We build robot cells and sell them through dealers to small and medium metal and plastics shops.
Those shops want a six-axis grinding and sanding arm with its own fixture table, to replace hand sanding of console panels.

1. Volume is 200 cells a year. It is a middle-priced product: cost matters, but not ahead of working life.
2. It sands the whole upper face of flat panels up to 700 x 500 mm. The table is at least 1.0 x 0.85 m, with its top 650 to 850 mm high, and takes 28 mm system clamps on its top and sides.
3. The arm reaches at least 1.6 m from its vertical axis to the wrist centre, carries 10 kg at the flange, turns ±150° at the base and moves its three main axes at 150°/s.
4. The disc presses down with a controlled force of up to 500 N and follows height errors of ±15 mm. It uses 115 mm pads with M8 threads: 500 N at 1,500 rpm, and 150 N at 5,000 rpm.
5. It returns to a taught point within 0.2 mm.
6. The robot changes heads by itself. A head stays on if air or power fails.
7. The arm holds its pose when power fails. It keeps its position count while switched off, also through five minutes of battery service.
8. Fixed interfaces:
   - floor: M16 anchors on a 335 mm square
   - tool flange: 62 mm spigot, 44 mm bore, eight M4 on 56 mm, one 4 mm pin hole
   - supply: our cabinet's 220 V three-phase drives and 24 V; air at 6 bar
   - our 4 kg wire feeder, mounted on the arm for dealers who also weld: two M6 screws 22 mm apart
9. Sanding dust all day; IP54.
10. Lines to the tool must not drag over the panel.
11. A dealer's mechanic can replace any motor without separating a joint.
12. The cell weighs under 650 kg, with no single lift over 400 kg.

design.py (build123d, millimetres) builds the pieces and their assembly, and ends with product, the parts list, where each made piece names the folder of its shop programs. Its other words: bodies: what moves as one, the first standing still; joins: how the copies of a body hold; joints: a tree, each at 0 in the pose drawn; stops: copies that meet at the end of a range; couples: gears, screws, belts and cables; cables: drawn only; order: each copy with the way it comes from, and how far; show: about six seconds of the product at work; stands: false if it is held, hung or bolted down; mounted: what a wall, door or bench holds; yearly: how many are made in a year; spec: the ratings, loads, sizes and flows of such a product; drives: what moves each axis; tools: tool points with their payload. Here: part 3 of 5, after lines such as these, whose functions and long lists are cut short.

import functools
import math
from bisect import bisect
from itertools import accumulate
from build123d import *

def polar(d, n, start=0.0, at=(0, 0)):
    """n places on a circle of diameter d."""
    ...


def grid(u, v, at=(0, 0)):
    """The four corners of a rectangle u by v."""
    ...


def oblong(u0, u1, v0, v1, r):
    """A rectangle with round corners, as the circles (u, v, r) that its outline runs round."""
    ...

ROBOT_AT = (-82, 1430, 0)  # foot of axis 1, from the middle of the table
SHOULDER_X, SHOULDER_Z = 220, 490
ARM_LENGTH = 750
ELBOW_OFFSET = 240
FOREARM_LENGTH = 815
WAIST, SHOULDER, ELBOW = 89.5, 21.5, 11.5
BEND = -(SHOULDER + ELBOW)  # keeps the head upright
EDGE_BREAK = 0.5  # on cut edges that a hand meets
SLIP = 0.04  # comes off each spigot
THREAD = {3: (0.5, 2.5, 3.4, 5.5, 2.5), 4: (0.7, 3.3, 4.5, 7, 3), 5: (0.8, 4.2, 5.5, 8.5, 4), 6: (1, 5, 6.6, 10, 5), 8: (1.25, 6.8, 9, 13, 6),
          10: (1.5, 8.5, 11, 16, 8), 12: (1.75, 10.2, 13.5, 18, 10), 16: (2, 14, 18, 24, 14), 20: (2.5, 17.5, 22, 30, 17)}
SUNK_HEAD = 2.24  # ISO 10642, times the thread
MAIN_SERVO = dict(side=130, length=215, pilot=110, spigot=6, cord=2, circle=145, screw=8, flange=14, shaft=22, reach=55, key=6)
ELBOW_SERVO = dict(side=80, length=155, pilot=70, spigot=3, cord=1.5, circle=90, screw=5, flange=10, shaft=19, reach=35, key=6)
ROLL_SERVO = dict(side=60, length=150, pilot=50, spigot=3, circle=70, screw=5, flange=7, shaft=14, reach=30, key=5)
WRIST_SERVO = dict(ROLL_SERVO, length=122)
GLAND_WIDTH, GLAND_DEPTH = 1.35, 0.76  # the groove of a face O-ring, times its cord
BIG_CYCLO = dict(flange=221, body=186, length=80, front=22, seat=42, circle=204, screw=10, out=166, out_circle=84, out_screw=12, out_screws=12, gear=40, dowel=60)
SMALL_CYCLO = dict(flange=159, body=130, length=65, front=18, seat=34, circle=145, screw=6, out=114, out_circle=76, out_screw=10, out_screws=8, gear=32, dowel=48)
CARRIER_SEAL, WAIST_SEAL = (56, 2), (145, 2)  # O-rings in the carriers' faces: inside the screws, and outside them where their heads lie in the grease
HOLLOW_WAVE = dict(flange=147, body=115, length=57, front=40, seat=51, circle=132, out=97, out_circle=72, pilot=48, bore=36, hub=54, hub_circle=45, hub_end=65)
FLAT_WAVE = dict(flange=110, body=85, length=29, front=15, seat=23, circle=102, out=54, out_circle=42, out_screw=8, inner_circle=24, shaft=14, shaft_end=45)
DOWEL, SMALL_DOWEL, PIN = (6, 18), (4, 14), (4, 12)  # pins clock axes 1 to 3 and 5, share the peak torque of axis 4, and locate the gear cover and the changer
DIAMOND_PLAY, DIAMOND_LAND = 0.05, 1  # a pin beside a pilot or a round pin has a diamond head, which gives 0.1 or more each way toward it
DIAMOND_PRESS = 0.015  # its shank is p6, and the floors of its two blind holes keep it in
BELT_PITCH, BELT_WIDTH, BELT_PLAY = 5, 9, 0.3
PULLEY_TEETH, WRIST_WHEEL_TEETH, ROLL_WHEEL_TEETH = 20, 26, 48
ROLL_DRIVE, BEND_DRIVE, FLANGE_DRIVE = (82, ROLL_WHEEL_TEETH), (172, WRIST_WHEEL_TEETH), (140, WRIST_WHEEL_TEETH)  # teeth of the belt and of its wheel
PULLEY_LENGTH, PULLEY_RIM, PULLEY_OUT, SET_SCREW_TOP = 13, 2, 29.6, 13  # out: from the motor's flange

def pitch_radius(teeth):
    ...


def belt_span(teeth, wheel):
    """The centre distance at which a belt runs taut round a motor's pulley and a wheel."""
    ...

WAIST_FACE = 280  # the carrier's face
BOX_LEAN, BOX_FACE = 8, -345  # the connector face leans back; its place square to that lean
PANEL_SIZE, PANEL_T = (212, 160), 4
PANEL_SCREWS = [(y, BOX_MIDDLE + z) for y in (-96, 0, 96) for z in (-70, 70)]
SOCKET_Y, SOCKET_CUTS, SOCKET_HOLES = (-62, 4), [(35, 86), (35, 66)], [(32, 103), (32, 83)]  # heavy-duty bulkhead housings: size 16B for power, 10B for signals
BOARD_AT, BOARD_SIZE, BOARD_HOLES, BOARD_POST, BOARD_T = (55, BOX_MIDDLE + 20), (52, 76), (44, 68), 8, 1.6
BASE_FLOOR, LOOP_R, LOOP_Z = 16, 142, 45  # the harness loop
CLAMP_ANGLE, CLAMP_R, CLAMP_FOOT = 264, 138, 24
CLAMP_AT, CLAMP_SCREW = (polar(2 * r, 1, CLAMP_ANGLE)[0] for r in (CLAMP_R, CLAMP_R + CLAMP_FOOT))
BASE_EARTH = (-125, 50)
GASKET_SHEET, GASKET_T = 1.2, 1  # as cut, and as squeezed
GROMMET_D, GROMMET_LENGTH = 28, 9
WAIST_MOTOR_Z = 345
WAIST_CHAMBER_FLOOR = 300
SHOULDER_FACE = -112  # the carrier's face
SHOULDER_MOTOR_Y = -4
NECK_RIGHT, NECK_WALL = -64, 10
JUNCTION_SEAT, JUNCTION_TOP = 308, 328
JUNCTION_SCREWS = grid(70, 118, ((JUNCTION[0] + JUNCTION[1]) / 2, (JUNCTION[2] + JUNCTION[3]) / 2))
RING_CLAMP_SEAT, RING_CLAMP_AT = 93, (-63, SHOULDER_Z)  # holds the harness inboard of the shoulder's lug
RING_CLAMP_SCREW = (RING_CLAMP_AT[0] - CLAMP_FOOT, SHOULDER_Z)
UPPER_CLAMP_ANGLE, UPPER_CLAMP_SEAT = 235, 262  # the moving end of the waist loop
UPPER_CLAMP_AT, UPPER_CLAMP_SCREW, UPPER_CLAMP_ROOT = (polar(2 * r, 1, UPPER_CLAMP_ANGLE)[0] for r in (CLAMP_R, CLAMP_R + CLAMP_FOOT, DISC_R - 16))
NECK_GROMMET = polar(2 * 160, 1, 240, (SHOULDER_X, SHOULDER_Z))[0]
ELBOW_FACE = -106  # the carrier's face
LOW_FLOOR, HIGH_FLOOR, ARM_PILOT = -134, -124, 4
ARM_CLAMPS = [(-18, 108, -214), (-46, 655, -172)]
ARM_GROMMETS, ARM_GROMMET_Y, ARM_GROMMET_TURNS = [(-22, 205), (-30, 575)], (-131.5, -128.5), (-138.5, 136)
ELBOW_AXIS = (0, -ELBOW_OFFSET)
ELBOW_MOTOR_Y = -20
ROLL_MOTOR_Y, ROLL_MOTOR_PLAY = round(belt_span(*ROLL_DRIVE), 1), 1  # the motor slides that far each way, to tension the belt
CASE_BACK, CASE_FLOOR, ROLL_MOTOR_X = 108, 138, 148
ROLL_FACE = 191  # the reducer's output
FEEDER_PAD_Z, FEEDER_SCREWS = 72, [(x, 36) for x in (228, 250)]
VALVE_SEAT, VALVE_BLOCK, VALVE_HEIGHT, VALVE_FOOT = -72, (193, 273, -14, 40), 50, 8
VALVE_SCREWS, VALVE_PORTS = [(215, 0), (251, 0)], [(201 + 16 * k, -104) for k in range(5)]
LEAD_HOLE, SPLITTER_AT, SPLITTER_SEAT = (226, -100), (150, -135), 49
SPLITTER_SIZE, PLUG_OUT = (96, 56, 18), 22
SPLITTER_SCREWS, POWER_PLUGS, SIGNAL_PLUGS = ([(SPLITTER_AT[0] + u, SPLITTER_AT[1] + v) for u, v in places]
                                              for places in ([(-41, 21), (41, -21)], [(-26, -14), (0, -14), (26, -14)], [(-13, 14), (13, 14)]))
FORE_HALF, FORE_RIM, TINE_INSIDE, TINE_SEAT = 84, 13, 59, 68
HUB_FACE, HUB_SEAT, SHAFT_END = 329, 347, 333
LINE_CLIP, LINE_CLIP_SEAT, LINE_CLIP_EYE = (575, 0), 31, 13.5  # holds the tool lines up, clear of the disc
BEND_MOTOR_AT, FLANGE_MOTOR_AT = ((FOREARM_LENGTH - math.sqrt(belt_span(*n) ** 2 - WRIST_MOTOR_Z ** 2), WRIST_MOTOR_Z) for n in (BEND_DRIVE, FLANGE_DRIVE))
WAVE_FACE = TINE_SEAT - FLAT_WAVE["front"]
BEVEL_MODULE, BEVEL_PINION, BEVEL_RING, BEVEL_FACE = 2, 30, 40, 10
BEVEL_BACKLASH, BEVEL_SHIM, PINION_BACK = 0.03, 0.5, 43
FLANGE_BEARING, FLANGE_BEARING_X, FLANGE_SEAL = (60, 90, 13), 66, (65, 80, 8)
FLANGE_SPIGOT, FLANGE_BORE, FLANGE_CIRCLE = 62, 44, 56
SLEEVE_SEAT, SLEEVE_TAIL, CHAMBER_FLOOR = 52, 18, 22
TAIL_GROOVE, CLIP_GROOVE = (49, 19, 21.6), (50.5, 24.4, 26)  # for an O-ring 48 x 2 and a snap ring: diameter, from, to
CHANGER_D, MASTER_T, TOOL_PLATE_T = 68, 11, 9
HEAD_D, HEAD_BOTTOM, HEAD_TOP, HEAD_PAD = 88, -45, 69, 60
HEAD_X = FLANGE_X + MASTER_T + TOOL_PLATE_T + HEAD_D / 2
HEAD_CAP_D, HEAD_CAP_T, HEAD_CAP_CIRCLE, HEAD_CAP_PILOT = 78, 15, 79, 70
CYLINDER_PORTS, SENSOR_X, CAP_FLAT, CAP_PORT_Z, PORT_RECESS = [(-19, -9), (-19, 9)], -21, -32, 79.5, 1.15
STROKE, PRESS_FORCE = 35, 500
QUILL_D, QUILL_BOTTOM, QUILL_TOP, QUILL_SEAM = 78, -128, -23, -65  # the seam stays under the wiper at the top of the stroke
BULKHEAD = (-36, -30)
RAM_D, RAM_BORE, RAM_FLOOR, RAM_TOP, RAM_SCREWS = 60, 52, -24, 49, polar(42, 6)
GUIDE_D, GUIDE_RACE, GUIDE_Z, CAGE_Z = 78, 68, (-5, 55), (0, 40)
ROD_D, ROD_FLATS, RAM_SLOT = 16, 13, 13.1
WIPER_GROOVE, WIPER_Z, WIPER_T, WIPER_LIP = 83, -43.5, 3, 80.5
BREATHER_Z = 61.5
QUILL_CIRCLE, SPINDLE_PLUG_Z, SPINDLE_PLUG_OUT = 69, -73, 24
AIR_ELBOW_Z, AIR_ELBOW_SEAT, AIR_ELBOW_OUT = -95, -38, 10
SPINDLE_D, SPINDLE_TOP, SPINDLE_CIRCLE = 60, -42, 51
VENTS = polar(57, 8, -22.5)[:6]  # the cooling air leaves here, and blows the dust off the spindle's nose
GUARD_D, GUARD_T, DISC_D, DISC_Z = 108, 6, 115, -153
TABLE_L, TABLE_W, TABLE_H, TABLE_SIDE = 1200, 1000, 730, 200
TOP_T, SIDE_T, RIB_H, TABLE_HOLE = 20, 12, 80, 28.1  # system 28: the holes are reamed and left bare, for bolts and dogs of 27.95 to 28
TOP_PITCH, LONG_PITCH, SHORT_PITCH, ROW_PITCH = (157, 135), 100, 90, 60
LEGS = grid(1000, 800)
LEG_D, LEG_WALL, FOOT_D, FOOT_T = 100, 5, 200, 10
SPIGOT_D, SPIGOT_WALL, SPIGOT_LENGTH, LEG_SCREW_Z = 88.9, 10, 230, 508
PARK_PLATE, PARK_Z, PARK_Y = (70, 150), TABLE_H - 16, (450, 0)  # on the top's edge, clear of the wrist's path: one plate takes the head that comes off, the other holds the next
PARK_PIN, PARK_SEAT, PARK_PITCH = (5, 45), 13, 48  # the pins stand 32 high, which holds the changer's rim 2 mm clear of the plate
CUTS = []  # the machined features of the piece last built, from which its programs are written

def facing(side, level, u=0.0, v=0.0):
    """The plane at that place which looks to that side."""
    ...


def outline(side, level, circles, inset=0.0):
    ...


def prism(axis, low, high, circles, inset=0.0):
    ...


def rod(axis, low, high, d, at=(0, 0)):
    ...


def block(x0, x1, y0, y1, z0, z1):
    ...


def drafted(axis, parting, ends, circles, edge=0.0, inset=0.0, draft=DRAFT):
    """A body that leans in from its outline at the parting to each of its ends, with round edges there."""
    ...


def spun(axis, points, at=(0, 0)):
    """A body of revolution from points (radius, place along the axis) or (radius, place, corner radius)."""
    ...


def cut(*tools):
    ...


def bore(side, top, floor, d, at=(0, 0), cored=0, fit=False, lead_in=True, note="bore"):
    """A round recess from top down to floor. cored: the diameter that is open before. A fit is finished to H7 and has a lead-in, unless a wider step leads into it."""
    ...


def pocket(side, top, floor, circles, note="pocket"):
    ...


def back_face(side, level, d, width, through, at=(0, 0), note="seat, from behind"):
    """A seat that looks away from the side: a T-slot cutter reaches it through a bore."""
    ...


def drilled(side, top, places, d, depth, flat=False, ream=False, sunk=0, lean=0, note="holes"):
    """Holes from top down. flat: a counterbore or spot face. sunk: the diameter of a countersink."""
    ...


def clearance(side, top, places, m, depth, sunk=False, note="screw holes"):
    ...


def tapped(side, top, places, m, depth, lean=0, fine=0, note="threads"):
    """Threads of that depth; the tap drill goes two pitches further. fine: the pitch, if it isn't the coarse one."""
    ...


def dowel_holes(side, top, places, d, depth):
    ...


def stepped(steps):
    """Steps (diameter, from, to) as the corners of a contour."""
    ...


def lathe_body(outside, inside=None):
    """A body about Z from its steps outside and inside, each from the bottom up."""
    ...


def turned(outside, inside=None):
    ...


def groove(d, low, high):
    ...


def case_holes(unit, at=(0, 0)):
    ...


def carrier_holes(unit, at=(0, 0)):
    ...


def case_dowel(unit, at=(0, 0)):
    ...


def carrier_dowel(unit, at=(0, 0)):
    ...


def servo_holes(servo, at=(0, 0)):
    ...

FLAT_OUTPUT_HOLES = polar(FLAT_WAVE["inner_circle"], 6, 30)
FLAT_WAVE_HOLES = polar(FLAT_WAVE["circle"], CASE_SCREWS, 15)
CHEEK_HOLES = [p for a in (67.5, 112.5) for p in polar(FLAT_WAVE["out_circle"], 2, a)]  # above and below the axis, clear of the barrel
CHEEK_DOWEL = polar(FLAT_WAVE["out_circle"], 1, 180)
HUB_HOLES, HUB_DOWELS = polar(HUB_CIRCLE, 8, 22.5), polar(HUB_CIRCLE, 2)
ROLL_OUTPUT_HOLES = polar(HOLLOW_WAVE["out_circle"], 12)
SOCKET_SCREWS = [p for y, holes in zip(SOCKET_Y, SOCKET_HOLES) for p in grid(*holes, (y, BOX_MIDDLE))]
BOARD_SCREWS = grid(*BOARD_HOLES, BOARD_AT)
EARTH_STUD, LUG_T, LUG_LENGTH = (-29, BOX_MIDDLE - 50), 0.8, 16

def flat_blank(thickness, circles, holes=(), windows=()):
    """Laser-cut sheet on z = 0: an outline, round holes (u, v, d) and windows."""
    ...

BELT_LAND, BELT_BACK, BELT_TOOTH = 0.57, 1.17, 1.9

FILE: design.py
# ---------------------------------------------------------------- Head
HEAD_OUTLINE = [(0, 0, HEAD_D / 2), (4 - HEAD_D / 2, HEAD_PAD / 2 - 4, 4), (4 - HEAD_D / 2, 4 - HEAD_PAD / 2, 4)]
CAP_SCREWS = polar(HEAD_CAP_CIRCLE, 4, 45)
CYLINDER_SCREWS = polar(36, 4, 45)
TOOL_PLATE_SCREWS, TOOL_PLATE_PINS = grid(44, 16), polar(46, 2)


def make_head_housing():
    r = HEAD_D / 2
    with BuildPart() as housing:
        add(prism("Z", HEAD_BOTTOM, HEAD_TOP, HEAD_OUTLINE))
        bore("+Z", HEAD_TOP, GUIDE_Z[1] - 1, HEAD_CAP_PILOT, fit=True, note="pilot of the cap")
        bore("-Z", HEAD_BOTTOM, WIPER_Z + WIPER_T, WIPER_LIP, note="lip under the wiper")
        bore("-Z", WIPER_Z + WIPER_T, GUIDE_Z[0], QUILL_D + 1, note="skirt")
        bore("-Z", *GUIDE_Z, GUIDE_D, fit=True, lead_in=False, note="seat of the ball guide")
        back_face("-Z", WIPER_Z, WIPER_GROOVE, WIPER_T, WIPER_LIP, note="groove of the wiper")
        tapped("+Z", HEAD_TOP, CAP_SCREWS, 4, 8.5)
        tapped("-X", -r, TOOL_PLATE_SCREWS, 4, 8)
        dowel_holes("-X", -r, TOOL_PLATE_PINS, 4, 7.5)
        tapped("+Y", r, [(0, BREATHER_Z)], 10, 12, fine=1, note="breather")
    return housing.part


def make_head_cap():
    face, top, ports = HEAD_TOP - 2, HEAD_TOP + HEAD_CAP_T, [(y, CAP_PORT_Z) for _, y in CYLINDER_PORTS]
    with BuildPart() as cap:
        turned([(HEAD_CAP_PILOT - SLIP, face, HEAD_TOP), (HEAD_D - 2, HEAD_TOP, HEAD_TOP + 6), (HEAD_CAP_D, HEAD_TOP + 6, top)])
        drilled("+Z", top, CAP_SCREWS, 14, HEAD_CAP_T - 6, flat=True, note="scallops")
        clearance("+Z", HEAD_TOP + 6, CAP_SCREWS, 4, 6)
        drilled("+Z", top, CYLINDER_SCREWS, 9, 5.5, flat=True, note="counterbores")
        clearance("+Z", top - 5.5, CYLINDER_SCREWS, 5, HEAD_CAP_T - 3.5)
        pocket("-X", -HEAD_CAP_D / 2 - 1, CAP_FLAT, oblong(-26, 26, HEAD_TOP + 6.2, top + 4, 3), note="flat for the fittings")
        tapped("-X", CAP_FLAT, ports, 5, 5.5, note="air ports")
        drilled("-X", CAP_FLAT, ports, 2.5, CYLINDER_PORTS[0][0] - CAP_FLAT, note="air ways")
        drilled("-Z", face, CYLINDER_PORTS, 2.5, CAP_PORT_Z + 1 - face, note="air ways")
        drilled("-Z", face, CYLINDER_PORTS, 6.3, PORT_RECESS, flat=True, note="O-ring recesses")
        drilled("-Z", face, [(SENSOR_X, 0)], 4, 5, note="hole for the sensor's lead")
        pocket("+Z", top, HEAD_TOP + 2, [(-HEAD_D / 2, 0, 2.6), (SENSOR_X, 0, 2.6)], note="slot for the sensor's lead")
    return cap.part


def make_quill():
    with BuildPart() as quill:
        turned([(QUILL_D - 0.1, QUILL_BOTTOM, QUILL_TOP)], [(SPINDLE_D, QUILL_BOTTOM, BULKHEAD[0]), (THREAD[8][2], *BULKHEAD), (RAM_D, BULKHEAD[1], QUILL_TOP)])
        groove(QUILL_D - 1.5, QUILL_SEAM, QUILL_SEAM + 2)
        clearance("+Z", BULKHEAD[1], RAM_SCREWS, 5, BULKHEAD[1] - BULKHEAD[0] + 1)
        tapped("-Z", QUILL_BOTTOM, polar(QUILL_CIRCLE, 4, 45), 4, 11)
        tapped("-Y", -QUILL_D / 2, [(0, SPINDLE_PLUG_Z)], 12, 12, fine=1, note="thread for the spindle's plug")
        drilled("-Y", -QUILL_D / 2, [(0, AIR_ELBOW_Z)], 15, AIR_ELBOW_SEAT + QUILL_D / 2, flat=True, note="seat of the air elbow")
        tapped("-Y", AIR_ELBOW_SEAT, [(0, AIR_ELBOW_Z)], 8, 10, fine=1, note="thread for the air elbow")
    return quill.part


def make_ram():
    """The quill's hardened and ground shank, on which the balls of the guide roll; the cylinder's rod keys into its floor."""
    with BuildPart() as ram:
        turned([(RAM_D - 0.02, BULKHEAD[1], RAM_TOP)], [(ROD_FLATS - 1, BULKHEAD[1], RAM_FLOOR), (RAM_BORE, RAM_FLOOR, RAM_TOP)])
        pocket("-Z", BULKHEAD[1], RAM_FLOOR + 0.5, [(0, v, RAM_SLOT / 2) for v in (-5, 5)], note="slot for the rod's flats")
        tapped("-Z", BULKHEAD[1], RAM_SCREWS, 5, RAM_FLOOR - BULKHEAD[1] + 1.6)
    return ram.part


def make_guard_ring():
    low = QUILL_BOTTOM - GUARD_T
    with BuildPart() as ring:
        turned([(GUARD_D, low, QUILL_BOTTOM - 2), (86, QUILL_BOTTOM - 2, QUILL_BOTTOM)], [(40, low, QUILL_BOTTOM)])
        clearance("-Z", low, polar(QUILL_CIRCLE, 4, 45) + polar(SPINDLE_CIRCLE, 4), 4, GUARD_T, sunk=True)
        drilled("-Z", low, VENTS, 4, GUARD_T, note="vents")
    return ring.part


# ---------------------------------------------------------------- Table
def dressed_plate(thickness, u0, u1, v0, v1):
    """A rectangle of plate, its cut edges broken on both faces."""
    flat_blank(thickness, oblong(u0, u1, v0, v1, 1))
    chamfer(edges().filter_by(Plane.XY), EDGE_BREAK)


def system_holes(thickness, places):
    """Reamed through, with both mouths countersunk."""
    for side, top in (("-Z", 0), ("+Z", thickness)):
        drilled(side, top, places, TABLE_HOLE, thickness, ream=True, sunk=TABLE_HOLE + 2 * EDGE_BREAK, note="system holes")


def make_table_top():
    dx, dy = TOP_PITCH
    holes = [((k - (5 + row % 2) / 2) * dx, (row - 3) * dy) for row in range(7) for k in range(6 + row % 2)]
    with BuildPart() as top:
        dressed_plate(TOP_T, -TABLE_L / 2, TABLE_L / 2, -TABLE_W / 2, TABLE_W / 2)
        system_holes(TOP_T, holes)
    return top.part


def table_side(length, pitch, count):
    """Three staggered rows of holes; v is measured from the middle row."""
    holes = [((k - (n - 1) / 2) * pitch, v) for v, n in ((ROW_PITCH, count), (0, count + 1), (-ROW_PITCH, count)) for k in range(n)]
    with BuildPart() as side:
        dressed_plate(SIDE_T, -length / 2, length / 2, -TABLE_SIDE / 2, TABLE_SIDE / 2 - TOP_T)
        system_holes(SIDE_T, holes)
    return side.part


def make_long_side():
    return table_side(TABLE_L, LONG_PITCH, 11)


def make_short_side():
    return table_side(TABLE_W - 2 * SIDE_T, SHORT_PITCH, 10)


def make_table_rib():
    half = TABLE_W / 2 - SIDE_T - 20
    with BuildPart() as rib:
        dressed_plate(SIDE_T, -half, half, -RIB_H, 0)
    return rib.part


def make_parking_plate():
    """Its two pins, in the top edge, carry a head that is off the arm."""
    width, height = PARK_PLATE
    with BuildPart() as plate:
        dressed_plate(SIDE_T, -width / 2, width / 2, 0, height)
        dowel_holes("+Y", height, [(u, SIDE_T / 2) for u in (-PARK_PITCH / 2, PARK_PITCH / 2)], PARK_PIN[0], PARK_SEAT + 1)
    return plate.part


def make_foot():
    with BuildPart() as foot:
        flat_blank(FOOT_T, [(0, 0, FOOT_D / 2)])
    return foot.part


def tube_length(d, wall, low, high):
    CUTS.append(dict(kind="tube", d=d, wall=wall, low=low, high=high))
    add(rod("Z", low, high, d) - rod("Z", low, high, d - 2 * wall))


def make_leg():
    with BuildPart() as leg:
        tube_length(LEG_D, LEG_WALL, FOOT_T, TABLE_H - TOP_T - 12)
        for side in ("+X", "+Y"):
            clearance(side, LEG_D / 2, [(0, LEG_SCREW_Z)], 10, LEG_WALL + 2)
    return leg.part


def make_leg_spigot():
    top = TABLE_H - TOP_T
    with BuildPart() as spigot:
        tube_length(SPIGOT_D, SPIGOT_WALL, top - SPIGOT_LENGTH, top)
        for side in ("+X", "+Y"):
            tapped(side, SPIGOT_D / 2, [(0, LEG_SCREW_Z)], 10, SPIGOT_WALL + 3)
    return spigot.part


# ---------------------------------------------------------------- Bought parts, drawn to their outer sizes
def hexagon(across, low, high):
    return Solid.extrude(Face(Wire.make_polygon([(u, v, low) for u, v in polar(across / math.cos(math.pi / 6), 6)])), (0, 0, high - low))


def ring(inner, outer, low, high):
    return spun("Z", [(inner / 2, low), (outer / 2, low), (outer / 2, high), (inner / 2, high)])


def bolt_holes(places, d, low, high):
    cut(*[rod("Z", low, high, d, at) for at in places])


@functools.cache
def make_screw(standard, m, length):
    head, key, tip = THREAD[m][3] / 2, THREAD[m][4], 0.1 * m
    shank = [(0, -length), (m / 2 - tip, -length), (m / 2, tip - length)]
    top, key, rest = {"ISO4762": (m, key, [(m / 2, 0), (head, 0), (head, m - tip), (head - tip, m), (0, m)]),
                      "ISO7380": (0.55 * m, 0.6 * m, [(m / 2, 0), (0.875 * m, 0), (0.875 * m, 0.12 * m), (0.72 * m, 0.38 * m), (0.42 * m, 0.55 * m), (0, 0.55 * m)]),
                      "ISO10642": (0, 0.62 * m, [(m / 2, (1 - SUNK_HEAD) * m / 2), (SUNK_HEAD * m / 2, 0), (0, 0)]),
                      "ISO4026": (0, m / 2, [(m / 2, 0), (0, 0)])}[standard]
    with BuildPart() as screw:
        add(spun("Z", shank + rest))
        cut(hexagon(key, top - 0.45 * m, top))
    return screw.part


def servo_zones(servo):
    """Where the winding ends and the brake ends, behind the flange at z = 0."""
    return -round(0.62 * servo["length"]), -round(0.84 * servo["length"])


def servo_block(servo, low, high):
    """The square frame, its corners cut back for the screw heads."""
    half, back = servo["side"] / 2, servo["circle"] / 2 - THREAD[servo["screw"]][3] / 2 - 1
    return prism("Z", low, high, oblong(-half, half, -half, half, 3)) & Rot(0, 0, 45) * block(-back, back, -back, back, low, high)


def servo_plug(servo, middle):
    half = servo["side"] / 2
    return block(half - 2, 1.17 * half, -0.24 * half, 0.24 * half, middle - 0.2 * half, middle + 0.2 * half)


@functools.cache
def make_servo(size, part):
    """AC servo with the shaft toward +z: its "stator", "rotor", "brake" or "encoder"."""
    s = SERVOS[size]
    winding, brake = servo_zones(s)
    half, drum, shaft = s["side"] / 2, 0.55 * s["side"], s["shaft"]
    with BuildPart() as servo:
        if part == "stator":
            add([prism("Z", -s["flange"], 0, oblong(-half, half, -half, half, 0.1 * s["side"])), servo_block(s, winding, -s["flange"]), rod("Z", 0, s["spigot"], s["pilot"] - SLIP), servo_plug(s, winding + 0.3 * half)])
            bolt_holes(servo_holes(s), THREAD[s["screw"]][2], -s["flange"], 0)
            cut(rod("Z", winding + 8, -s["flange"] - 4, drum + 1), rod("Z", winding, s["spigot"], shaft + 0.1))
        elif part == "rotor":
            add([rod("Z", brake - 8, s["reach"], shaft - 0.02), rod("Z", winding + 8.1, -s["flange"] - 4.1, drum), rod("Z", winding - 10, winding - 6, drum), rod("Z", brake - 8, brake - 6, 0.7 * drum)])
            add(block(0, shaft / 2 + 0.4 * s["key"], 0.02 - s["key"] / 2, s["key"] / 2 - 0.02, 8, s["reach"] - 1))
            cut(rod("Z", s["reach"] - 12.5, s["reach"], 5))
        elif part == "brake":
            add(servo_block(s, brake, winding))
            cut(rod("Z", winding - 10.3, winding - 5.7, drum + 2), rod("Z", brake, winding, shaft + 2))
        else:
            add([spun("Z", [(0, -s["length"]), (0.72 * half, -s["length"], 5), (0.74 * half, brake), (0, brake)]) if half > 50 else servo_block(s, -s["length"], brake)])
            add(Pos(-0.32 * half * (half > 50), 0, 0) * servo_plug(s, (brake - s["length"]) / 2))
            cut(rod("Z", brake - 11, brake, 0.7 * drum + 3))
    return servo.part


SERVOS = {"main": MAIN_SERVO, "elbow": ELBOW_SERVO, "roll": ROLL_SERVO, "wrist": WRIST_SERVO}
CYCLOS = {"big": BIG_CYCLO, "small": SMALL_CYCLO}


@functools.cache
def make_cyclo(size, part):
    """Two-stage cycloidal reducer, output face on z = 0 and the rest below: its "case" or its "carrier"."""
    u = CYCLOS[size]
    end = -u["length"]
    waist = lambda gap: [(u["out"] + gap, end, end + 16 + gap / 2), (u["out"] - 20 + gap, end + 16 + gap / 2, -20 - gap / 2), (u["out"] + gap, -20 - gap / 2, 0)]
    with BuildPart() as reducer:
        if part == "case":
            inside = waist(0.12)
            add(lathe_body([(u["body"] - 1.5 * SLIP, end, -u["seat"]), (u["flange"], -u["seat"], -u["front"]), (u["body"] - 2, -u["front"], -6)], inside[:2] + [(*inside[2][:2], -6)])[1])
            bolt_holes(case_holes(u), THREAD[u["screw"]][2], -u["seat"], -u["front"])
            cut(ring(u["body"] - 3.2, u["body"], -u["seat"] - 9, -u["seat"] - 6.3))  # groove of the O-ring
            bolt_holes(case_dowel(u), DOWEL[0], -u["seat"], DOWEL[1] / 2 - u["seat"])
        else:
            add(spun("Z", [(d / 2, z) for d, z in stepped(waist(-SLIP)) + stepped([(u["gear"] + 0.1, end, end + 20), (u["gear"] + 4.1, end + 20, end + 28), (u["gear"] + 0.1, end + 28, 0)])[::-1]]))
            bolt_holes(carrier_holes(u), u["out_screw"], -2 * u["out_screw"], 0)
            bolt_holes(carrier_dowel(u), DOWEL[0], -DOWEL[1] / 2, 0)
            cut(*[ring(d, d + 2 * GLAND_WIDTH * cord, -GLAND_DEPTH * cord, 0) for d, cord in (CARRIER_SEAL, WAIST_SEAL) if d < u["out"]])
    return reducer.part


def make_input_gear(size, servo, motor_z):
    """The reducer's input gear, bored and keyed for the motor whose flange lies at motor_z."""
    u, s, way = CYCLOS[size], SERVOS[servo], 1 if motor_z > 0 else -1
    mouth = motor_z - way * 7
    with BuildPart() as gear:
        add([rod("Z", mouth, -u["length"] + 2 if way > 0 else -3, u["gear"]), rod("Z", 20.1 - u["length"], 27.9 - u["length"], u["gear"] + 4)])
        low, high = sorted((mouth, motor_z - way * (s["reach"] + 1)))
        cut(rod("Z", low, high, s["shaft"]), block(0, s["shaft"] / 2 + 0.46 * s["key"], -s["key"] / 2, s["key"] / 2, low, high))
    return gear.part


@functools.cache
def make_o_ring(size):
    u = CYCLOS[size]
    with BuildPart() as seal:
        with Locations((0, 0, -u["seat"] - 7.65)):
            Torus(u["body"] / 2 - 0.8, 1)
    return seal.part


def make_hollow_wave(part):
    """Hollow strain wave unit, size 32, output face on z = 0: its "housing", "output" or "input"."""
    u = HOLLOW_WAVE
    with BuildPart() as unit:
        if part == "housing":
            add(lathe_body([(u["body"] - 2, -u["length"], -u["seat"]), (u["flange"], -u["seat"], -u["front"]), (u["body"] - SLIP, -u["front"], -1)], [(44.1, -u["length"], -22), (u["out"] + 4.1, -22, -10), (u["out"] + 0.1, -10, -1)])[1])
            bolt_holes(case_holes(u), THREAD[5][2], -u["seat"], -u["front"])
        elif part == "output":
            add(lathe_body([(u["out"] + 4, -21.9, -10.1), (u["out"], -10.1, 0)], [(44.1, -21.9, -2.5), (u["pilot"], -2.5, 0)])[1])
            bolt_holes(ROLL_OUTPUT_HOLES, 5, -10, 0)
        else:
            add(lathe_body([(u["hub"] - SLIP, -u["hub_end"], -u["length"] - 0.1), (44, -u["length"] - 0.1, -3)], [(u["bore"], -u["hub_end"], -3)])[1])
            bolt_holes(polar(u["hub_circle"], 6), 4, -u["hub_end"], 7.5 - u["hub_end"])
    return unit.part


@functools.cache
def make_flat_wave(part):
    """Flat strain wave unit, size 25, with an input shaft, output face on z = 0: its "housing", "output" or "input"."""
    u, key = FLAT_WAVE, WRIST_SERVO["key"]
    with BuildPart() as unit:
        if part == "housing":
            add(lathe_body([(76, -u["length"], -u["seat"]), (u["flange"], -u["seat"], -u["front"]), (u["body"] - SLIP, -u["front"], -4)],
                           [(u["shaft"] + 0.1, -u["length"], -22), (48.2, -22, -16), (u["out"] + 6.1, -16, -8), (u["out"] + 0.1, -8, -4)])[1])
            bolt_holes(FLAT_WAVE_HOLES, THREAD[4][2], -u["seat"], -u["front"])
        elif part == "output":
            add(lathe_body([(u["out"] + 6, -15.9, -8.1), (u["out"] - SLIP, -8.1, 0)])[1])
            bolt_holes(FLAT_OUTPUT_HOLES, 5, -11, 0)
            bolt_holes(CHEEK_HOLES, u["out_screw"], -11, 0)
            bolt_holes(CHEEK_DOWEL, DOWEL[0], -DOWEL[1] / 2, 0)
        else:
            add([lathe_body([(u["shaft"] - 0.02, -u["shaft_end"], -21.9), (48, -21.9, -16.1)])[1], block(0, u["shaft"] / 2 + 0.4 * key, 0.02 - key / 2, key / 2 - 0.02, 1 - u["shaft_end"], -u["length"] - 2)])
    return unit.part


def make_bearing_ring(size, part):
    """The "inner" or "outer" ring, on z = 0; they meet on the rolling path."""
    inner, outer, width = size
    middle, gap = (inner + outer) / 4, 0.04 if part == "outer" else -0.04
    path = [(middle + gap, z) for z in (0, width / 2 - 2.5)] + [(middle + 2.5 + gap, width / 2)] + [(middle + gap, z) for z in (width / 2 + 2.5, width)]
    wall = (outer if part == "outer" else inner) / 2
    with BuildPart() as bearing:
        add(spun("Z", path + [(wall, width, 0.6), (wall, 0, 0.6)]))
    return bearing.part


def make_shaft_seal(size):
    inner, outer, width = size
    a, b = inner / 2, outer / 2
    lip, back = min(2.5, (b - a) / 2), min(2, (b - a) / 3)
    with BuildPart() as seal:
        add(spun("Z", [(b, 0), (b, width), (a + 1, width), (a + 1, width - 3), (a - 0.1, 2), (a + 1, 1), (a + lip, 1), (a + lip, width - 2), (b - back, width - 2), (b - back, 0)]))
    return seal.part


def make_plain(outside, inside=None):
    """A bought part that is round all through."""
    with BuildPart() as part:
        add(lathe_body(outside, inside)[1])
    return part.part


def make_keyed(outside, key, depth):
    """A plug, set screw or stop bolt: round all through, with a hexagon socket in its top."""
    top = outside[-1][2]
    with BuildPart() as part:
        add(lathe_body(outside)[1])
        cut(hexagon(key, top - depth, top))
    return part.part


def make_diamond_pin(d, length):
    """A round shank on z = 0, and a head that bears on two lands toward Y and is relieved toward X."""
    r, land, relieved = (d - DIAMOND_PLAY) / 2, DIAMOND_LAND / 2, d / 3
    with BuildPart() as pin:
        add(lathe_body([(d + DIAMOND_PRESS, 0, length / 2), (2 * r, length / 2, length)])[1])
        with BuildSketch(Plane.XY.offset(length / 2)):
            Circle(d)
            Polygon((relieved, 0), (land, r), (-land, r), (-relieved, 0), (-land, -r), (land, -r), align=None, mode=Mode.SUBTRACT)
        extrude(amount=length / 2, mode=Mode.SUBTRACT)
    return pin.part


def make_stop_bolt(m, length, d, height):
    return make_keyed([(m, -length, 0), (d, 0, height)], m / 2, m / 2)


def make_round_seal(mean, cord):
    with BuildPart() as seal:
        Torus(mean / 2, cord / 2)
    return seal.part


def make_face_seal(inner, cord):
    """An O-ring in its groove under the face z = 0."""
    with BuildPart() as seal:
        with Locations((0, 0, -GLAND_DEPTH * cord / 2)):
            Torus((inner + cord) / 2 + 0.1, cord / 2)
    return seal.part


def make_wiper():
    """Its back sits in the closed groove, and its thin lip points out."""
    lip, back, top = QUILL_D / 2 - 0.2, WIPER_GROOVE / 2 + 0.2, WIPER_Z + WIPER_T
    with BuildPart() as wiper:
        add(spun("Z", [(lip, HEAD_BOTTOM), (lip + 0.8, HEAD_BOTTOM), (lip + 1.3, WIPER_Z), (back, WIPER_Z), (back, top), (lip + 0.7, top), (lip + 0.4, WIPER_Z)]))
    return wiper.part


def make_ball_guide():
    (low, high), (start, end) = GUIDE_Z, CAGE_Z
    return make_plain([(GUIDE_D - SLIP, low, high)], [(GUIDE_RACE, low, start), (RAM_D, start, end), (GUIDE_RACE, end, high)])


def make_snap_ring():
    d, _, high = CLIP_GROOVE
    with BuildPart() as clip:
        add(ring(d, d + 4.6, high - 1.5, high))
        cut(block(0, d, -2, 2, 0, high))
    return clip.part

def make_grommet(lines, hole=GROMMET_D):
    """Split, with a tight hole for each line; its collar lies on z = 0."""
    with BuildPart() as grommet:
        add([rod("Z", -GROMMET_LENGTH, 0, hole + 0.8), rod("Z", 0, 2, hole + 4)])
        cut(*[rod("Z", -GROMMET_LENGTH, 2, d, (u, v)) for u, v, d in lines])
    return grommet.part


def make_eye_bolt():
    with BuildPart() as bolt:
        add(lathe_body([(12, -20, 0), (30, 0, 8)])[1])
        add(Solid.make_torus(21, 5, Plane((0, 0, 29), (1, 0, 0), (0, 1, 0))))
    return bolt.part


def make_spindle_plug():
    """Angled M12 plug with a swivelling nut: its nose goes through the quill into the spindle's socket, and its lead leaves toward -X."""
    with BuildPart() as plug:
        add([lathe_body([(8, -14, -8), (12, -8, 0), (13, 0, SPINDLE_PLUG_OUT + 8)])[1], hexagon(14, 0, 8), rod("X", -14, 0, 9, (0, SPINDLE_PLUG_OUT))])
    return plug.part


def make_lead_plug(m, d):
    """Angled plug with a swivelling nut; its lead leaves toward -Y."""
    with BuildPart() as plug:
        add([lathe_body([(m, -8, 0), (d, 0, 12), (d - 2, 12, PLUG_OUT + 7)])[1], rod("Y", -13, 0, 10, (0, PLUG_OUT))])
    return plug.part


def make_air_elbow():
    """Swivelling push-in elbow; its hose leaves toward -X."""
    with BuildPart() as elbow:
        add([lathe_body([(8, -6, 0), (11, 0, AIR_ELBOW_OUT + 6)])[1], hexagon(12, 0, 4), rod("X", -13, 0, 10, (0, AIR_ELBOW_OUT))])
        cut(rod("Z", -6, AIR_ELBOW_OUT + 2.5, 4.5), rod("X", -13, 0, 4, (0, AIR_ELBOW_OUT)))
    return elbow.part


def make_hose_barb():
    with BuildPart() as barb:
        add([lathe_body([(5, -4, 0), (2.8, 0, 7), (3.4, 7, 11)])[1], hexagon(7, 0, 3.5)])
        cut(rod("Z", -4, 11, 2))
    return barb.part


def make_air_inlet():
    with BuildPart() as fitting:
        add([lathe_body([(12, -16, 14)])[1], hexagon(14, 0, 5)])
        cut(rod("Z", -16, 14, 6.2))
    return fitting.part


def make_nut(m, across, height):
    with BuildPart() as nut:
        add(hexagon(across, 0, height))
        cut(rod("Z", 0, height, m))
    return nut.part


def make_socket(k):
    """Heavy-duty bulkhead housing with its insert; a locking lever swings at each narrow end, away from its neighbour."""
    (w, h), end = SOCKET_CUTS[k], SOCKET_HOLES[k][1] / 2 + 5
    with BuildPart() as socket:
        add([prism("Z", 0, 4, oblong(-21.5, 21.5, -end, end, 4)), prism("Z", 4, 27, oblong(-20, 20, -h / 2 - 3, h / 2 + 3, 5)), prism("Z", -16, 0, oblong(1 - w / 2, w / 2 - 1, 1 - h / 2, h / 2 - 1, 3))])
        for turn in (0, 180):
            add([Rot(0, 0, turn) * part for part in (block(-22.5, 22.5, h / 2 - 18, h / 2 + 4.5, 14, 24), block(-11, 11, h / 2 + 2, end + 6, 21, 24))])
        cut(prism("Z", 14, 27, oblong(-17, 17, -h / 2, h / 2, 3)), *[rod("Z", 6, 14, 3, (u, h / 8 * n)) for u in (-8, 8) for n in range(-3, 4)])
        bolt_holes(grid(*SOCKET_HOLES[k]), THREAD[4][2], 0, 4)
    return socket.part


def make_board_post():
    with BuildPart() as post:
        add([hexagon(5.5, 0, BOARD_POST), rod("Z", -PANEL_T, 0, 3)])
        cut(rod("Z", 2, BOARD_POST, 3))
    return post.part


def make_hose_clip():
    """Rubber-lined P-clip, its eye's axis along y."""
    with BuildPart() as clip:
        add([block(-9, 20, -9, 9, 0, 3), rod("Y", -9, 9, 22, (22, 11))])
        cut(rod("Y", -9, 9, 13, (22, 11)), rod("Z", 0, 3, THREAD[6][2]))
    return clip.part


def make_harness_clamp():
    """Stand-off clamp for each end of the waist loop, and for the fixed end of the shoulder loop."""
    eye = (0, LOOP_Z - BASE_FLOOR)
    with BuildPart() as clamp:
        add([block(10, CLAMP_FOOT + 6.5, -9, 9, 0, 3), block(10, 13, -9, 9, 0, eye[1]), rod("Y", -9, 9, 37, eye)])
        cut(rod("Y", -9, 9, 30, eye), rod("Z", 0, 3, THREAD[6][2], (CLAMP_FOOT, 0)))
    return clamp.part


def make_line_clip():
    """Hinged clip on a stud, its eye's axis along x."""
    with BuildPart() as clip:
        add([rod("Z", -8, 0, 6), hexagon(10, 0, 5), rod("X", -6, 6, 21, (0, LINE_CLIP_EYE))])
        cut(rod("X", -6, 6, 15, (0, LINE_CLIP_EYE)))
    return clip.part


def make_earth_lug():
    with BuildPart() as lug:
        add([rod("Z", 0, LUG_T, 8), block(-2, 2, 0, 10, 0, LUG_T), rod("Y", 8, LUG_LENGTH, 5, (0, 2.6))])
        cut(rod("Z", 0, LUG_T, 4.3))
    return lug.part


def make_belt(teeth, wheel):
    """Round a motor's pulley at the origin and a wheel on +X."""
    span, length, small, large = belt_span(teeth, wheel), teeth * BELT_PITCH, pitch_radius(PULLEY_TEETH), pitch_radius(wheel)
    wrap = math.acos((large - small) / span)  # half of that on the pulley
    straight = span * math.sin(wrap)

    def at(s, h):
        """The place s along the pitch line from behind the pulley, and h outside it."""
        s = math.remainder(s, length)
        run = abs(s) - small * wrap
        centre, r, t, ahead = (0, small, abs(s) / small, 0) if run < 0 else (0, small, wrap, run) if run < straight else (span, large, wrap + (run - straight) / large, 0)
        return centre - (r + h) * math.cos(t) + ahead * math.sin(t), math.copysign((r + h) * math.sin(t) + ahead * math.cos(t), -s), 0

    tooth = [(-1.6, 0), (-1.0, BELT_TOOTH - 0.5), (0, BELT_TOOTH), (1.0, BELT_TOOTH - 0.5), (1.6, 0)]
    inside = Wire.make_polygon([at(k * BELT_PITCH + u, 0.05 - BELT_LAND - depth) for k in range(teeth) for u, depth in tooth])
    with BuildPart() as belt:
        add(Solid.extrude(Face(outline("+Z", 0, [(0, 0, small + BELT_BACK), (span, 0, large + BELT_BACK)]), [inside]), (0, 0, BELT_WIDTH)))
    return belt.part


def bevel_teeth(teeth, mate, back, outer, phase):
    """A straight bevel gear whose apex is the origin, from its small end up to z = back; the first gap lies phase pitches from +X."""
    m, cone = BEVEL_MODULE, math.atan2(teeth, mate)
    r, height, slant = m * teeth / 2, m * mate / 2, m * math.hypot(teeth, mate) / 2
    small = 1 - BEVEL_FACE / slant
    edge = lambda h, k=1.0: (k * (r + h * math.cos(cone)), k * (height - h * math.sin(cone)))
    blank = spun("Z", [(0, edge(-1.6 * m, small)[1]), edge(-1.6 * m, small), edge(m, small), edge(m), edge(-1.5 * m), (outer / 2, edge(-1.5 * m)[1] + 0.1), (outer / 2, back), (0, back)])
    virtual, angle, involute = r / math.cos(cone), math.radians(20), lambda a: math.tan(a) - a
    gap = lambda h: (virtual + h) * ((math.pi * m / 2 + BEVEL_BACKLASH / 2) / (2 * virtual) - involute(angle) + involute(math.acos(min(1, virtual * math.cos(angle) / (virtual + h)))))
    flank = [(h, gap(h)) for h in (-1.25 * m, -0.5 * m, 0.3 * m, 1.15 * m)]
    ends = [Wire.make_polygon([(edge(h, k)[0], k * w, edge(h, k)[1]) for h, w in flank + [(h, -w) for h, w in flank[::-1]]]) for k in (small - 0.02, 1.02)]
    notch = Solid.make_loft(ends, ruled=True)
    return blank.cut(*[Rot(0, 0, 360 * (k + phase) / teeth) * notch for k in range(teeth)])


def make_bevel_pinion():
    back = PINION_BACK
    with BuildPart() as pinion:
        add(bevel_teeth(BEVEL_PINION, BEVEL_RING, back, 54, 0.5))
        cut(rod("Z", 0, back - 6, 36), rod("Z", 0, back, 16))
        bolt_holes(FLAT_OUTPUT_HOLES, THREAD[5][2], 0, back)
    return pinion.part


def make_bevel_ring():
    with BuildPart() as gear:
        add(bevel_teeth(BEVEL_RING, BEVEL_PINION, FLANGE_BEARING_X, 64, 0))
        cut(rod("Z", 0, FLANGE_BEARING_X, SLEEVE_SEAT), block(0, SLEEVE_SEAT / 2 + 1.8, -3, 3, 0, FLANGE_BEARING_X))
    return gear.part


def make_key():
    with BuildPart() as key:
        add(prism("X", SLEEVE_SEAT / 2 - 2.5, SLEEVE_SEAT / 2 + 1.5, [(0, 44, 2.99), (0, 58, 2.99)]))
    return key.part


def make_changer(part):
    """Ball-lock tool changer, shut by a spring and opened by air, from the flange at z = 0: its "master" or its "tool plate".
    Two pins carry the torque of axis 6; the balls and their piston aren't drawn."""
    pins = polar(FLANGE_CIRCLE + 2, 2, 90)
    with BuildPart() as half:
        if part == "master":
            add(lathe_body([(CHANGER_D, -3, MASTER_T), (34, MASTER_T, MASTER_T + 3), (37, MASTER_T + 3, MASTER_T + 7)], [(FLANGE_SPIGOT, -3, 0), (20, 0, MASTER_T + 7)])[1])
            bolt_holes(polar(FLANGE_CIRCLE, 8, 22.5), THREAD[4][2], 0, MASTER_T)
            bolt_holes(polar(FLANGE_CIRCLE, 8, 22.5), 7.6, MASTER_T - 5, MASTER_T)
            bolt_holes([(0, FLANGE_CIRCLE / 2)], SMALL_DOWEL[0], 0, SMALL_DOWEL[1] / 2)
            add([rod("Z", MASTER_T, MASTER_T + 7, 5 - SLIP, at) for at in pins])
        else:
            add(lathe_body([(CHANGER_D, MASTER_T, MASTER_T + TOOL_PLATE_T)], [(37.1, MASTER_T, MASTER_T + TOOL_PLATE_T)])[1])
            bolt_holes(TOOL_PLATE_SCREWS, THREAD[4][2], MASTER_T, MASTER_T + TOOL_PLATE_T)
            bolt_holes(TOOL_PLATE_SCREWS, 7.6, MASTER_T, MASTER_T + 5)
            bolt_holes(TOOL_PLATE_PINS, 4, MASTER_T + 2, MASTER_T + TOOL_PLATE_T)
            bolt_holes(pins, 5, MASTER_T, MASTER_T + TOOL_PLATE_T)
            cut(*[rod("X", 4, CHANGER_D / 2, PARK_PIN[0] + 0.2, (v, MASTER_T + TOOL_PLATE_T / 2)) for v in (-PARK_PITCH / 2, PARK_PITCH / 2)])  # the head parks on the two pins of a parking plate
    return half.part


def make_air_cylinder(part):
    """Low-friction cylinder of 40 bore with both ports in its rear face, hanging from the cap: its "barrel" or its "rod" with the piston.
    A bumper on each face of the piston ends the stroke. The rod's ball spline, which takes the spindle's torque, is drawn as two flats."""
    top, bottom, end = HEAD_TOP - 2, RAM_FLOOR + STROKE / 2 + 2, BULKHEAD[1]
    middle = top - 20 - STROKE / 2
    splined = lambda low, play: rod("Z", low, middle, ROD_D + play) & block(-(ROD_FLATS + play) / 2, (ROD_FLATS + play) / 2, -ROD_D, ROD_D, low, middle)
    with BuildPart() as cylinder:
        if part == "barrel":
            add(lathe_body([(50, bottom, top)])[1])
            cut(rod("Z", middle - STROKE / 2 - 8, middle + STROKE / 2 + 8, 40), splined(bottom, 0))
            bolt_holes(CYLINDER_SCREWS, 5, top - 10, top)
            bolt_holes(CYLINDER_PORTS, 2.5, top - 5, top)
        else:
            add([splined(end, -SLIP), rod("Z", middle - 5, middle + 5, 39.94), rod("Z", middle - 8, middle + 8, 32)])
            cut(rod("Z", end, end + 17, 8))
    return cylinder.part


def make_spindle(part):
    """Geared brushless spindle, standing on the guard ring: its "body" or its "shaft". Air goes up through its winding and down the flutes of its shell."""
    low, high, duct = QUILL_BOTTOM, SPINDLE_TOP, (9, -22)
    with BuildPart() as spindle:
        if part == "body":
            add(lathe_body([(40 - SLIP, low - 5, low), (SPINDLE_D - 0.1, low, high)])[1])
            cut(rod("Z", low + 16, high - 14, 37), rod("Z", low - 5, high - 4, 20.06), rod("Y", -SPINDLE_D / 2, 6 - SPINDLE_D / 2, 8.1, (0, SPINDLE_PLUG_Z)))
            bolt_holes(polar(SPINDLE_CIRCLE, 4), 4, low, low + 9)
            cut(rod("Y", -SPINDLE_D / 2, duct[1], 4, (0, AIR_ELBOW_Z)), rod("X", -3, duct[0] + 3, 4.5, (duct[1], AIR_ELBOW_Z)), rod("Z", AIR_ELBOW_Z, high, 4, duct))
            bolt_holes(VENTS, 5, low, high)
        else:
            add([rod("Z", low - 10, high - 4.1, 20), rod("Z", low + 16.1, high - 14.1, 36)])
            cut(rod("Z", low - 10, low + 6, 8), *[block(x, x + 2, -10, 10, low - 10, low - 6) for x in (-10.5, 8.5)])  # M8 for the pad; flats for a 17 mm spanner
    return spindle.part


def make_backing_pad():
    top = QUILL_BOTTOM - 10
    with BuildPart() as pad:
        add(spun("Z", [(0, DISC_Z + 1), (DISC_D / 2 - 4, DISC_Z + 1), (DISC_D / 2 - 4, DISC_Z + 5), (DISC_D / 2, DISC_Z + 8), (DISC_D / 2, top - 1, 2), (12, top - 1), (12, top), (4, top), (4, top + 12), (0, top + 12)]))
    return pad.part


FEEDER_BODY = [(140, 130, 36), (222, 112, 38), (252, 160, 22), (138, 164, 24)]
FEEDER_ROLLS, FEEDER_KNOBS, FEEDER_MOTOR = [(136, 126), (210, 116)], [(132, -12), (232, 14)], (186, 146)
FEEDER_ROLL_SEATS = [facing("-Y", -38, *at).location for at in FEEDER_ROLLS]


def make_feeder(part):
    """The wire feeder that the arm kept from its welding days: its "body" with the motor, a "roll" or a pressure "knob"."""
    with BuildPart() as feeder:
        if part == "body":
            add(drafted("Y", -10, (-34, 22), FEEDER_BODY, 4))
            add([spun("Y", [(0, 20), (33, 20), (33, 136, 5), (14, 136), (14, 140), (0, 140)], FEEDER_MOTOR), block(200, 260, -20, 48, FEEDER_PAD_Z, FEEDER_PAD_Z + 8), block(150, 250, -2, 20, 170, 196)])
            add([rod("Y", -38, -30, 62, at) for at in FEEDER_ROLLS] + [rod("Y", -37, -30, 30, (x, 166)) for x in (150, 212)] + [rod("Y", -40, -30, 8, at) for at in ((166, 164), (196, 160), (246, 128))])
            bolt_holes(FEEDER_SCREWS, THREAD[6][2], FEEDER_PAD_Z, FEEDER_PAD_Z + 8)
            cut(*[rod("Y", -40, -28, 12, at) for at in FEEDER_ROLLS], *[place * rod("Z", -14, 30, 8) for place in feeder_knobs()], *[place * rod("Z", 0, 30, 23) for place in feeder_knobs()])
        elif part == "roll":
            add(lathe_body([(12, -10, 0), (38, 0, 6)], [(6, -10, 3), (20, 3, 6)])[1])
        else:
            add(spun("Z", [(0, -14), (4, -14), (4, 0), (10, 0), (11, 26, 3), (0, 26)]))
    return feeder.part


def feeder_knobs():
    return [Pos(x, -22, 182) * Rot(0, lean, 0) for x, lean in FEEDER_KNOBS]


def make_valve_block():
    """Two proportional pressure valves and the changer's release valve on one manifold, in the elbow's side box; its four push-in ports and its socket look down."""
    with BuildPart() as valves:
        add(prism("Y", VALVE_SEAT - VALVE_HEIGHT, VALVE_SEAT, oblong(*VALVE_BLOCK, 2)))
        add([rod("Z", VALVE_BLOCK[2] - 5, VALVE_BLOCK[2], 11, at) for at in VALVE_PORTS])
        cut(*[rod("Y", VALVE_SEAT - VALVE_HEIGHT, VALVE_SEAT - sunk, d, at) for at in VALVE_SCREWS for d, sunk in ((THREAD[5][2], 0), (10, VALVE_FOOT))])
    return valves.part


def make_splitter():
    """The moulded end of the arm's harness. The leads to the elbow, roll and valves are moulded in; the five that go through axis 4 plug into its face."""
    (x, z), (length, height, thickness) = SPLITTER_AT, SPLITTER_SIZE
    face = SPLITTER_SEAT + thickness
    with BuildPart() as splitter:
        add(prism("Y", SPLITTER_SEAT, face, oblong(x - length / 2, x + length / 2, z - height / 2, z + height / 2, 6)))
        cut(*[rod("Y", SPLITTER_SEAT, face, THREAD[5][2], at) for at in SPLITTER_SCREWS])
        cut(*[rod("Y", face - 10, face, m, at) for m, places in ((15, POWER_PLUGS), (12, SIGNAL_PLUGS)) for at in places])
    return splitter.part


PANEL_TOP = 777
WORK_OUTLINE = [(-262, -172, 22), (296, -212, 26), (296, 100, 26), (-272, 46, 22)]


def make_workpiece():
    """The customer's pressed console panel, lying on its wells."""
    wells = [[(-134, -90, 52)], oblong(-192, -120, -5, 62, 10), [(26, -92, 52), (118, -88, 44)], [(216, -70, 50)], oblong(30, 282, 26, 92, 14)]
    with BuildPart() as panel:
        add(drafted("Z", PANEL_TOP - 16, (PANEL_TOP,), WORK_OUTLINE, 5, 0, 35))
        cut(drafted("Z", PANEL_TOP - 16, (PANEL_TOP - 1.5,), WORK_OUTLINE, 0, 2, 35))
        add([drafted("Z", PANEL_TOP - 1, (TABLE_H,), well, 3, -1.5, 4) for well in wells])
        cut(*[drafted("Z", PANEL_TOP, (TABLE_H + 1.5,), well, 2, 0, 4) for well in wells])
    return panel.part


WORLD = Location()
BASE = Pos(*ROBOT_AT) * Rot(0, 0, 180)
PANEL = BASE * Rot(0, BOX_LEAN, 0)
TURRET = BASE * Rot(0, 0, WAIST)
ARM = TURRET * Pos(SHOULDER_X, 0, SHOULDER_Z) * Rot(0, SHOULDER, 0)
FORE = ARM * Pos(0, 0, ARM_LENGTH) * Rot(0, ELBOW, 0) * Pos(0, 0, ELBOW_OFFSET)  # also the elbow housing's
WRIST = FORE * Pos(FOREARM_LENGTH, 0, 0) * Rot(0, BEND, 0)
HEAD = WRIST * Pos(HEAD_X, 0, 0)
BEND_BELT, FLANGE_BELT = (FORE * Pos(x, 0, z) * Rot(0, math.degrees(math.atan2(z, FOREARM_LENGTH - x)), 0) for x, z in (BEND_MOTOR_AT, FLANGE_MOTOR_AT))
BEND_SPAN, FLANGE_SPAN = (belt_span(*BEND_DRIVE), 0), (belt_span(*FLANGE_DRIVE), 0)
LEG_FRAMES = [Pos(x, y, 0) * Rot(0, 0, 180 + 90 * k) for k, (x, y) in enumerate(LEGS)]
SHOULDER_AXIS, ROLL_MOTOR_AT = (SHOULDER_X, SHOULDER_Z), (ROLL_MOTOR_Y, 0)
PANEL_OUT = BOX_FACE - GASKET_T - PANEL_T
MOTOR_PULLEY_Y = TINE_SEAT + PULLEY_OUT
BELT_Y = MOTOR_PULLEY_Y - PULLEY_RIM - BELT_PLAY - BELT_WIDTH
WHEEL_Y = BELT_Y - BELT_PLAY - PULLEY_RIM
SPLITTER_FACE = SPLITTER_SEAT + SPLITTER_SIZE[2]


def on(frame, side, level, at=(0, 0), turn=0.0):
    """The place of a piece whose z looks to that side."""
    return frame * facing(side, level, *at).location * Rot(0, 0, turn)


def seats(frame, side, level, places):
    return [on(frame, side, level, at) for at in places]


WAIST_MOTOR = on(TURRET, "-Z", WAIST_MOTOR_Z, turn=180)
SHOULDER_MOTOR = on(TURRET, "-Y", SHOULDER_MOTOR_Y, SHOULDER_AXIS, -90)
ELBOW_MOTOR = on(FORE, "-Y", ELBOW_MOTOR_Y, ELBOW_AXIS)
ROLL_MOTOR = on(FORE, "-X", ROLL_MOTOR_X, ROLL_MOTOR_AT, 90)
BEND_MOTOR = on(FORE, "-Y", -TINE_SEAT, BEND_MOTOR_AT, 180)
FLANGE_MOTOR = on(FORE, "+Y", TINE_SEAT, FLANGE_MOTOR_AT, 180)
WAIST_UNIT = on(BASE, "+Z", WAIST_FACE)
SHOULDER_UNIT = on(TURRET, "-Y", SHOULDER_FACE, SHOULDER_AXIS)
ELBOW_UNIT = on(FORE, "-Y", ELBOW_FACE, ELBOW_AXIS)
ROLL_UNIT = on(FORE, "+X", ROLL_FACE)
PULLEYS = {"Pulley-1": on(BEND_BELT, "+Y", -MOTOR_PULLEY_Y), "Pulley-2": on(FLANGE_BELT, "-Y", MOTOR_PULLEY_Y), "Pulley-3": on(FORE, "+X", ROLL_MOTOR_X - PULLEY_OUT, ROLL_MOTOR_AT)}
WRIST_WHEELS = {"Wrist wheel-1": on(BEND_BELT, "-Y", -WHEEL_Y, BEND_SPAN), "Wrist wheel-2": on(FLANGE_BELT, "+Y", WHEEL_Y, FLANGE_SPAN)}
KEYED = PULLEYS | WRIST_WHEELS
CARRIERS = [on(TURRET, "+Z", WAIST_FACE), on(ARM, "-Y", SHOULDER_FACE), on(ARM, "-Y", ELBOW_FACE, (0, ARM_LENGTH))]
CYCLO_PINS = [place for u, case, carrier in zip((BIG_CYCLO, BIG_CYCLO, SMALL_CYCLO), (WAIST_UNIT, SHOULDER_UNIT, ELBOW_UNIT), CARRIERS)
              for place in seats(case, "+Z", -u["seat"] - DOWEL[1] / 2, case_dowel(u)) + seats(carrier, "+Z", -DOWEL[1] / 2, carrier_dowel(u))]
WRIST_PINS = seats(FORE, "+X", SHAFT_END - DOWEL[1] / 2, HUB_DOWELS) + seats(WRIST, "-Y", DOWEL[1] / 2 - WAVE_FACE, CHEEK_DOWEL)
WRIST_HOLES = [(FOREARM_LENGTH + u, v) for u, v in FLAT_WAVE_HOLES]
GROMMETS = [on(TURRET, "-Y", NECK_RIGHT, NECK_GROMMET, 90), *[on(ARM, "+Y", *place) for place in zip(ARM_GROMMET_Y, ARM_GROMMETS, ARM_GROMMET_TURNS)]]
EARTH_POINTS = [on(PANEL, "+X", PANEL_OUT + PANEL_T, EARTH_STUD), on(BASE, "+Z", BASE_FLOOR, BASE_EARTH, 90)]
CAP, BUTTON, SUNK, GRUB = "ISO4762", "ISO7380", "ISO10642", "ISO4026"

# The reducers' screws are of class 12.9, and all screws in the arm and head go in with thread locker
SCREWS = {  # standard, thread, length, the body that carries them, and their seats
    "Waist case screw": (CAP, 10, 40, "base", seats(BASE, "+Z", WAIST_FACE - BIG_CYCLO["front"], case_holes(BIG_CYCLO))),
    "Panel screw": (CAP, 5, 12, "base", seats(PANEL, "-X", PANEL_OUT, PANEL_SCREWS)),
    "Socket screw": (CAP, 4, 8, "base", seats(PANEL, "-X", PANEL_OUT - 4, SOCKET_SCREWS)),
    "Clamp screw": (CAP, 6, 12, "base", seats(BASE, "+Z", BASE_FLOOR + 3, [CLAMP_SCREW])),
    "Earth screw": (CAP, 4, 12, "base", seats(PANEL, "-X", PANEL_OUT, [EARTH_STUD])),
    "Base earth screw": (CAP, 4, 10, "base", seats(BASE, "+Z", BASE_FLOOR + 2 * LUG_T, [BASE_EARTH])),
    "Board screw": (BUTTON, 3, 6, "base", seats(PANEL, "+X", PANEL_OUT + PANEL_T + BOARD_POST + BOARD_T, BOARD_SCREWS)),
    "Leg screw": (BUTTON, 10, 16, "base", [on(leg, side, LEG_D / 2, (0, LEG_SCREW_Z)) for leg in LEG_FRAMES for side in ("+X", "+Y")]),
    "Upper clamp screw": (CAP, 6, 12, "turret", seats(TURRET, "-Z", UPPER_CLAMP_SEAT - 3, [UPPER_CLAMP_SCREW])),
    "Waist carrier screw": (CAP, 12, 40, "turret", seats(TURRET, "+Z", WAIST_CHAMBER_FLOOR, carrier_holes(BIG_CYCLO))),
    "Waist motor screw": (CAP, 8, 30, "turret", seats(TURRET, "+Z", WAIST_MOTOR_Z + MAIN_SERVO["flange"], servo_holes(MAIN_SERVO))),
    "Junction screw": (CAP, 5, 16, "turret", seats(TURRET, "+Z", JUNCTION_SEAT + 8, JUNCTION_SCREWS)),
    "Shoulder case screw": (CAP, 10, 40, "turret", seats(TURRET, "-Y", SHOULDER_FACE + BIG_CYCLO["front"], case_holes(BIG_CYCLO, SHOULDER_AXIS))),
    "Shoulder motor screw": (CAP, 8, 30, "turret", seats(TURRET, "+Y", SHOULDER_MOTOR_Y + MAIN_SERVO["flange"], servo_holes(MAIN_SERVO, SHOULDER_AXIS))),
    "Ring clamp screw": (CAP, 6, 12, "turret", seats(TURRET, "-X", RING_CLAMP_SEAT - 3, [RING_CLAMP_SCREW])),
    "Shoulder carrier screw": (CAP, 12, 40, "lower arm", seats(ARM, "-Y", LOW_FLOOR, carrier_holes(BIG_CYCLO))),
    "Elbow carrier screw": (CAP, 10, 35, "lower arm", seats(ARM, "-Y", HIGH_FLOOR, carrier_holes(SMALL_CYCLO, (0, ARM_LENGTH)))),
    "Clip screw": (CAP, 6, 12, "lower arm", [on(ARM, "-Y", y - 3, (x, z)) for x, z, y in ARM_CLAMPS]),
    "Elbow case screw": (CAP, 6, 30, "elbow housing", seats(FORE, "-Y", ELBOW_FACE + SMALL_CYCLO["front"], case_holes(SMALL_CYCLO, ELBOW_AXIS))),
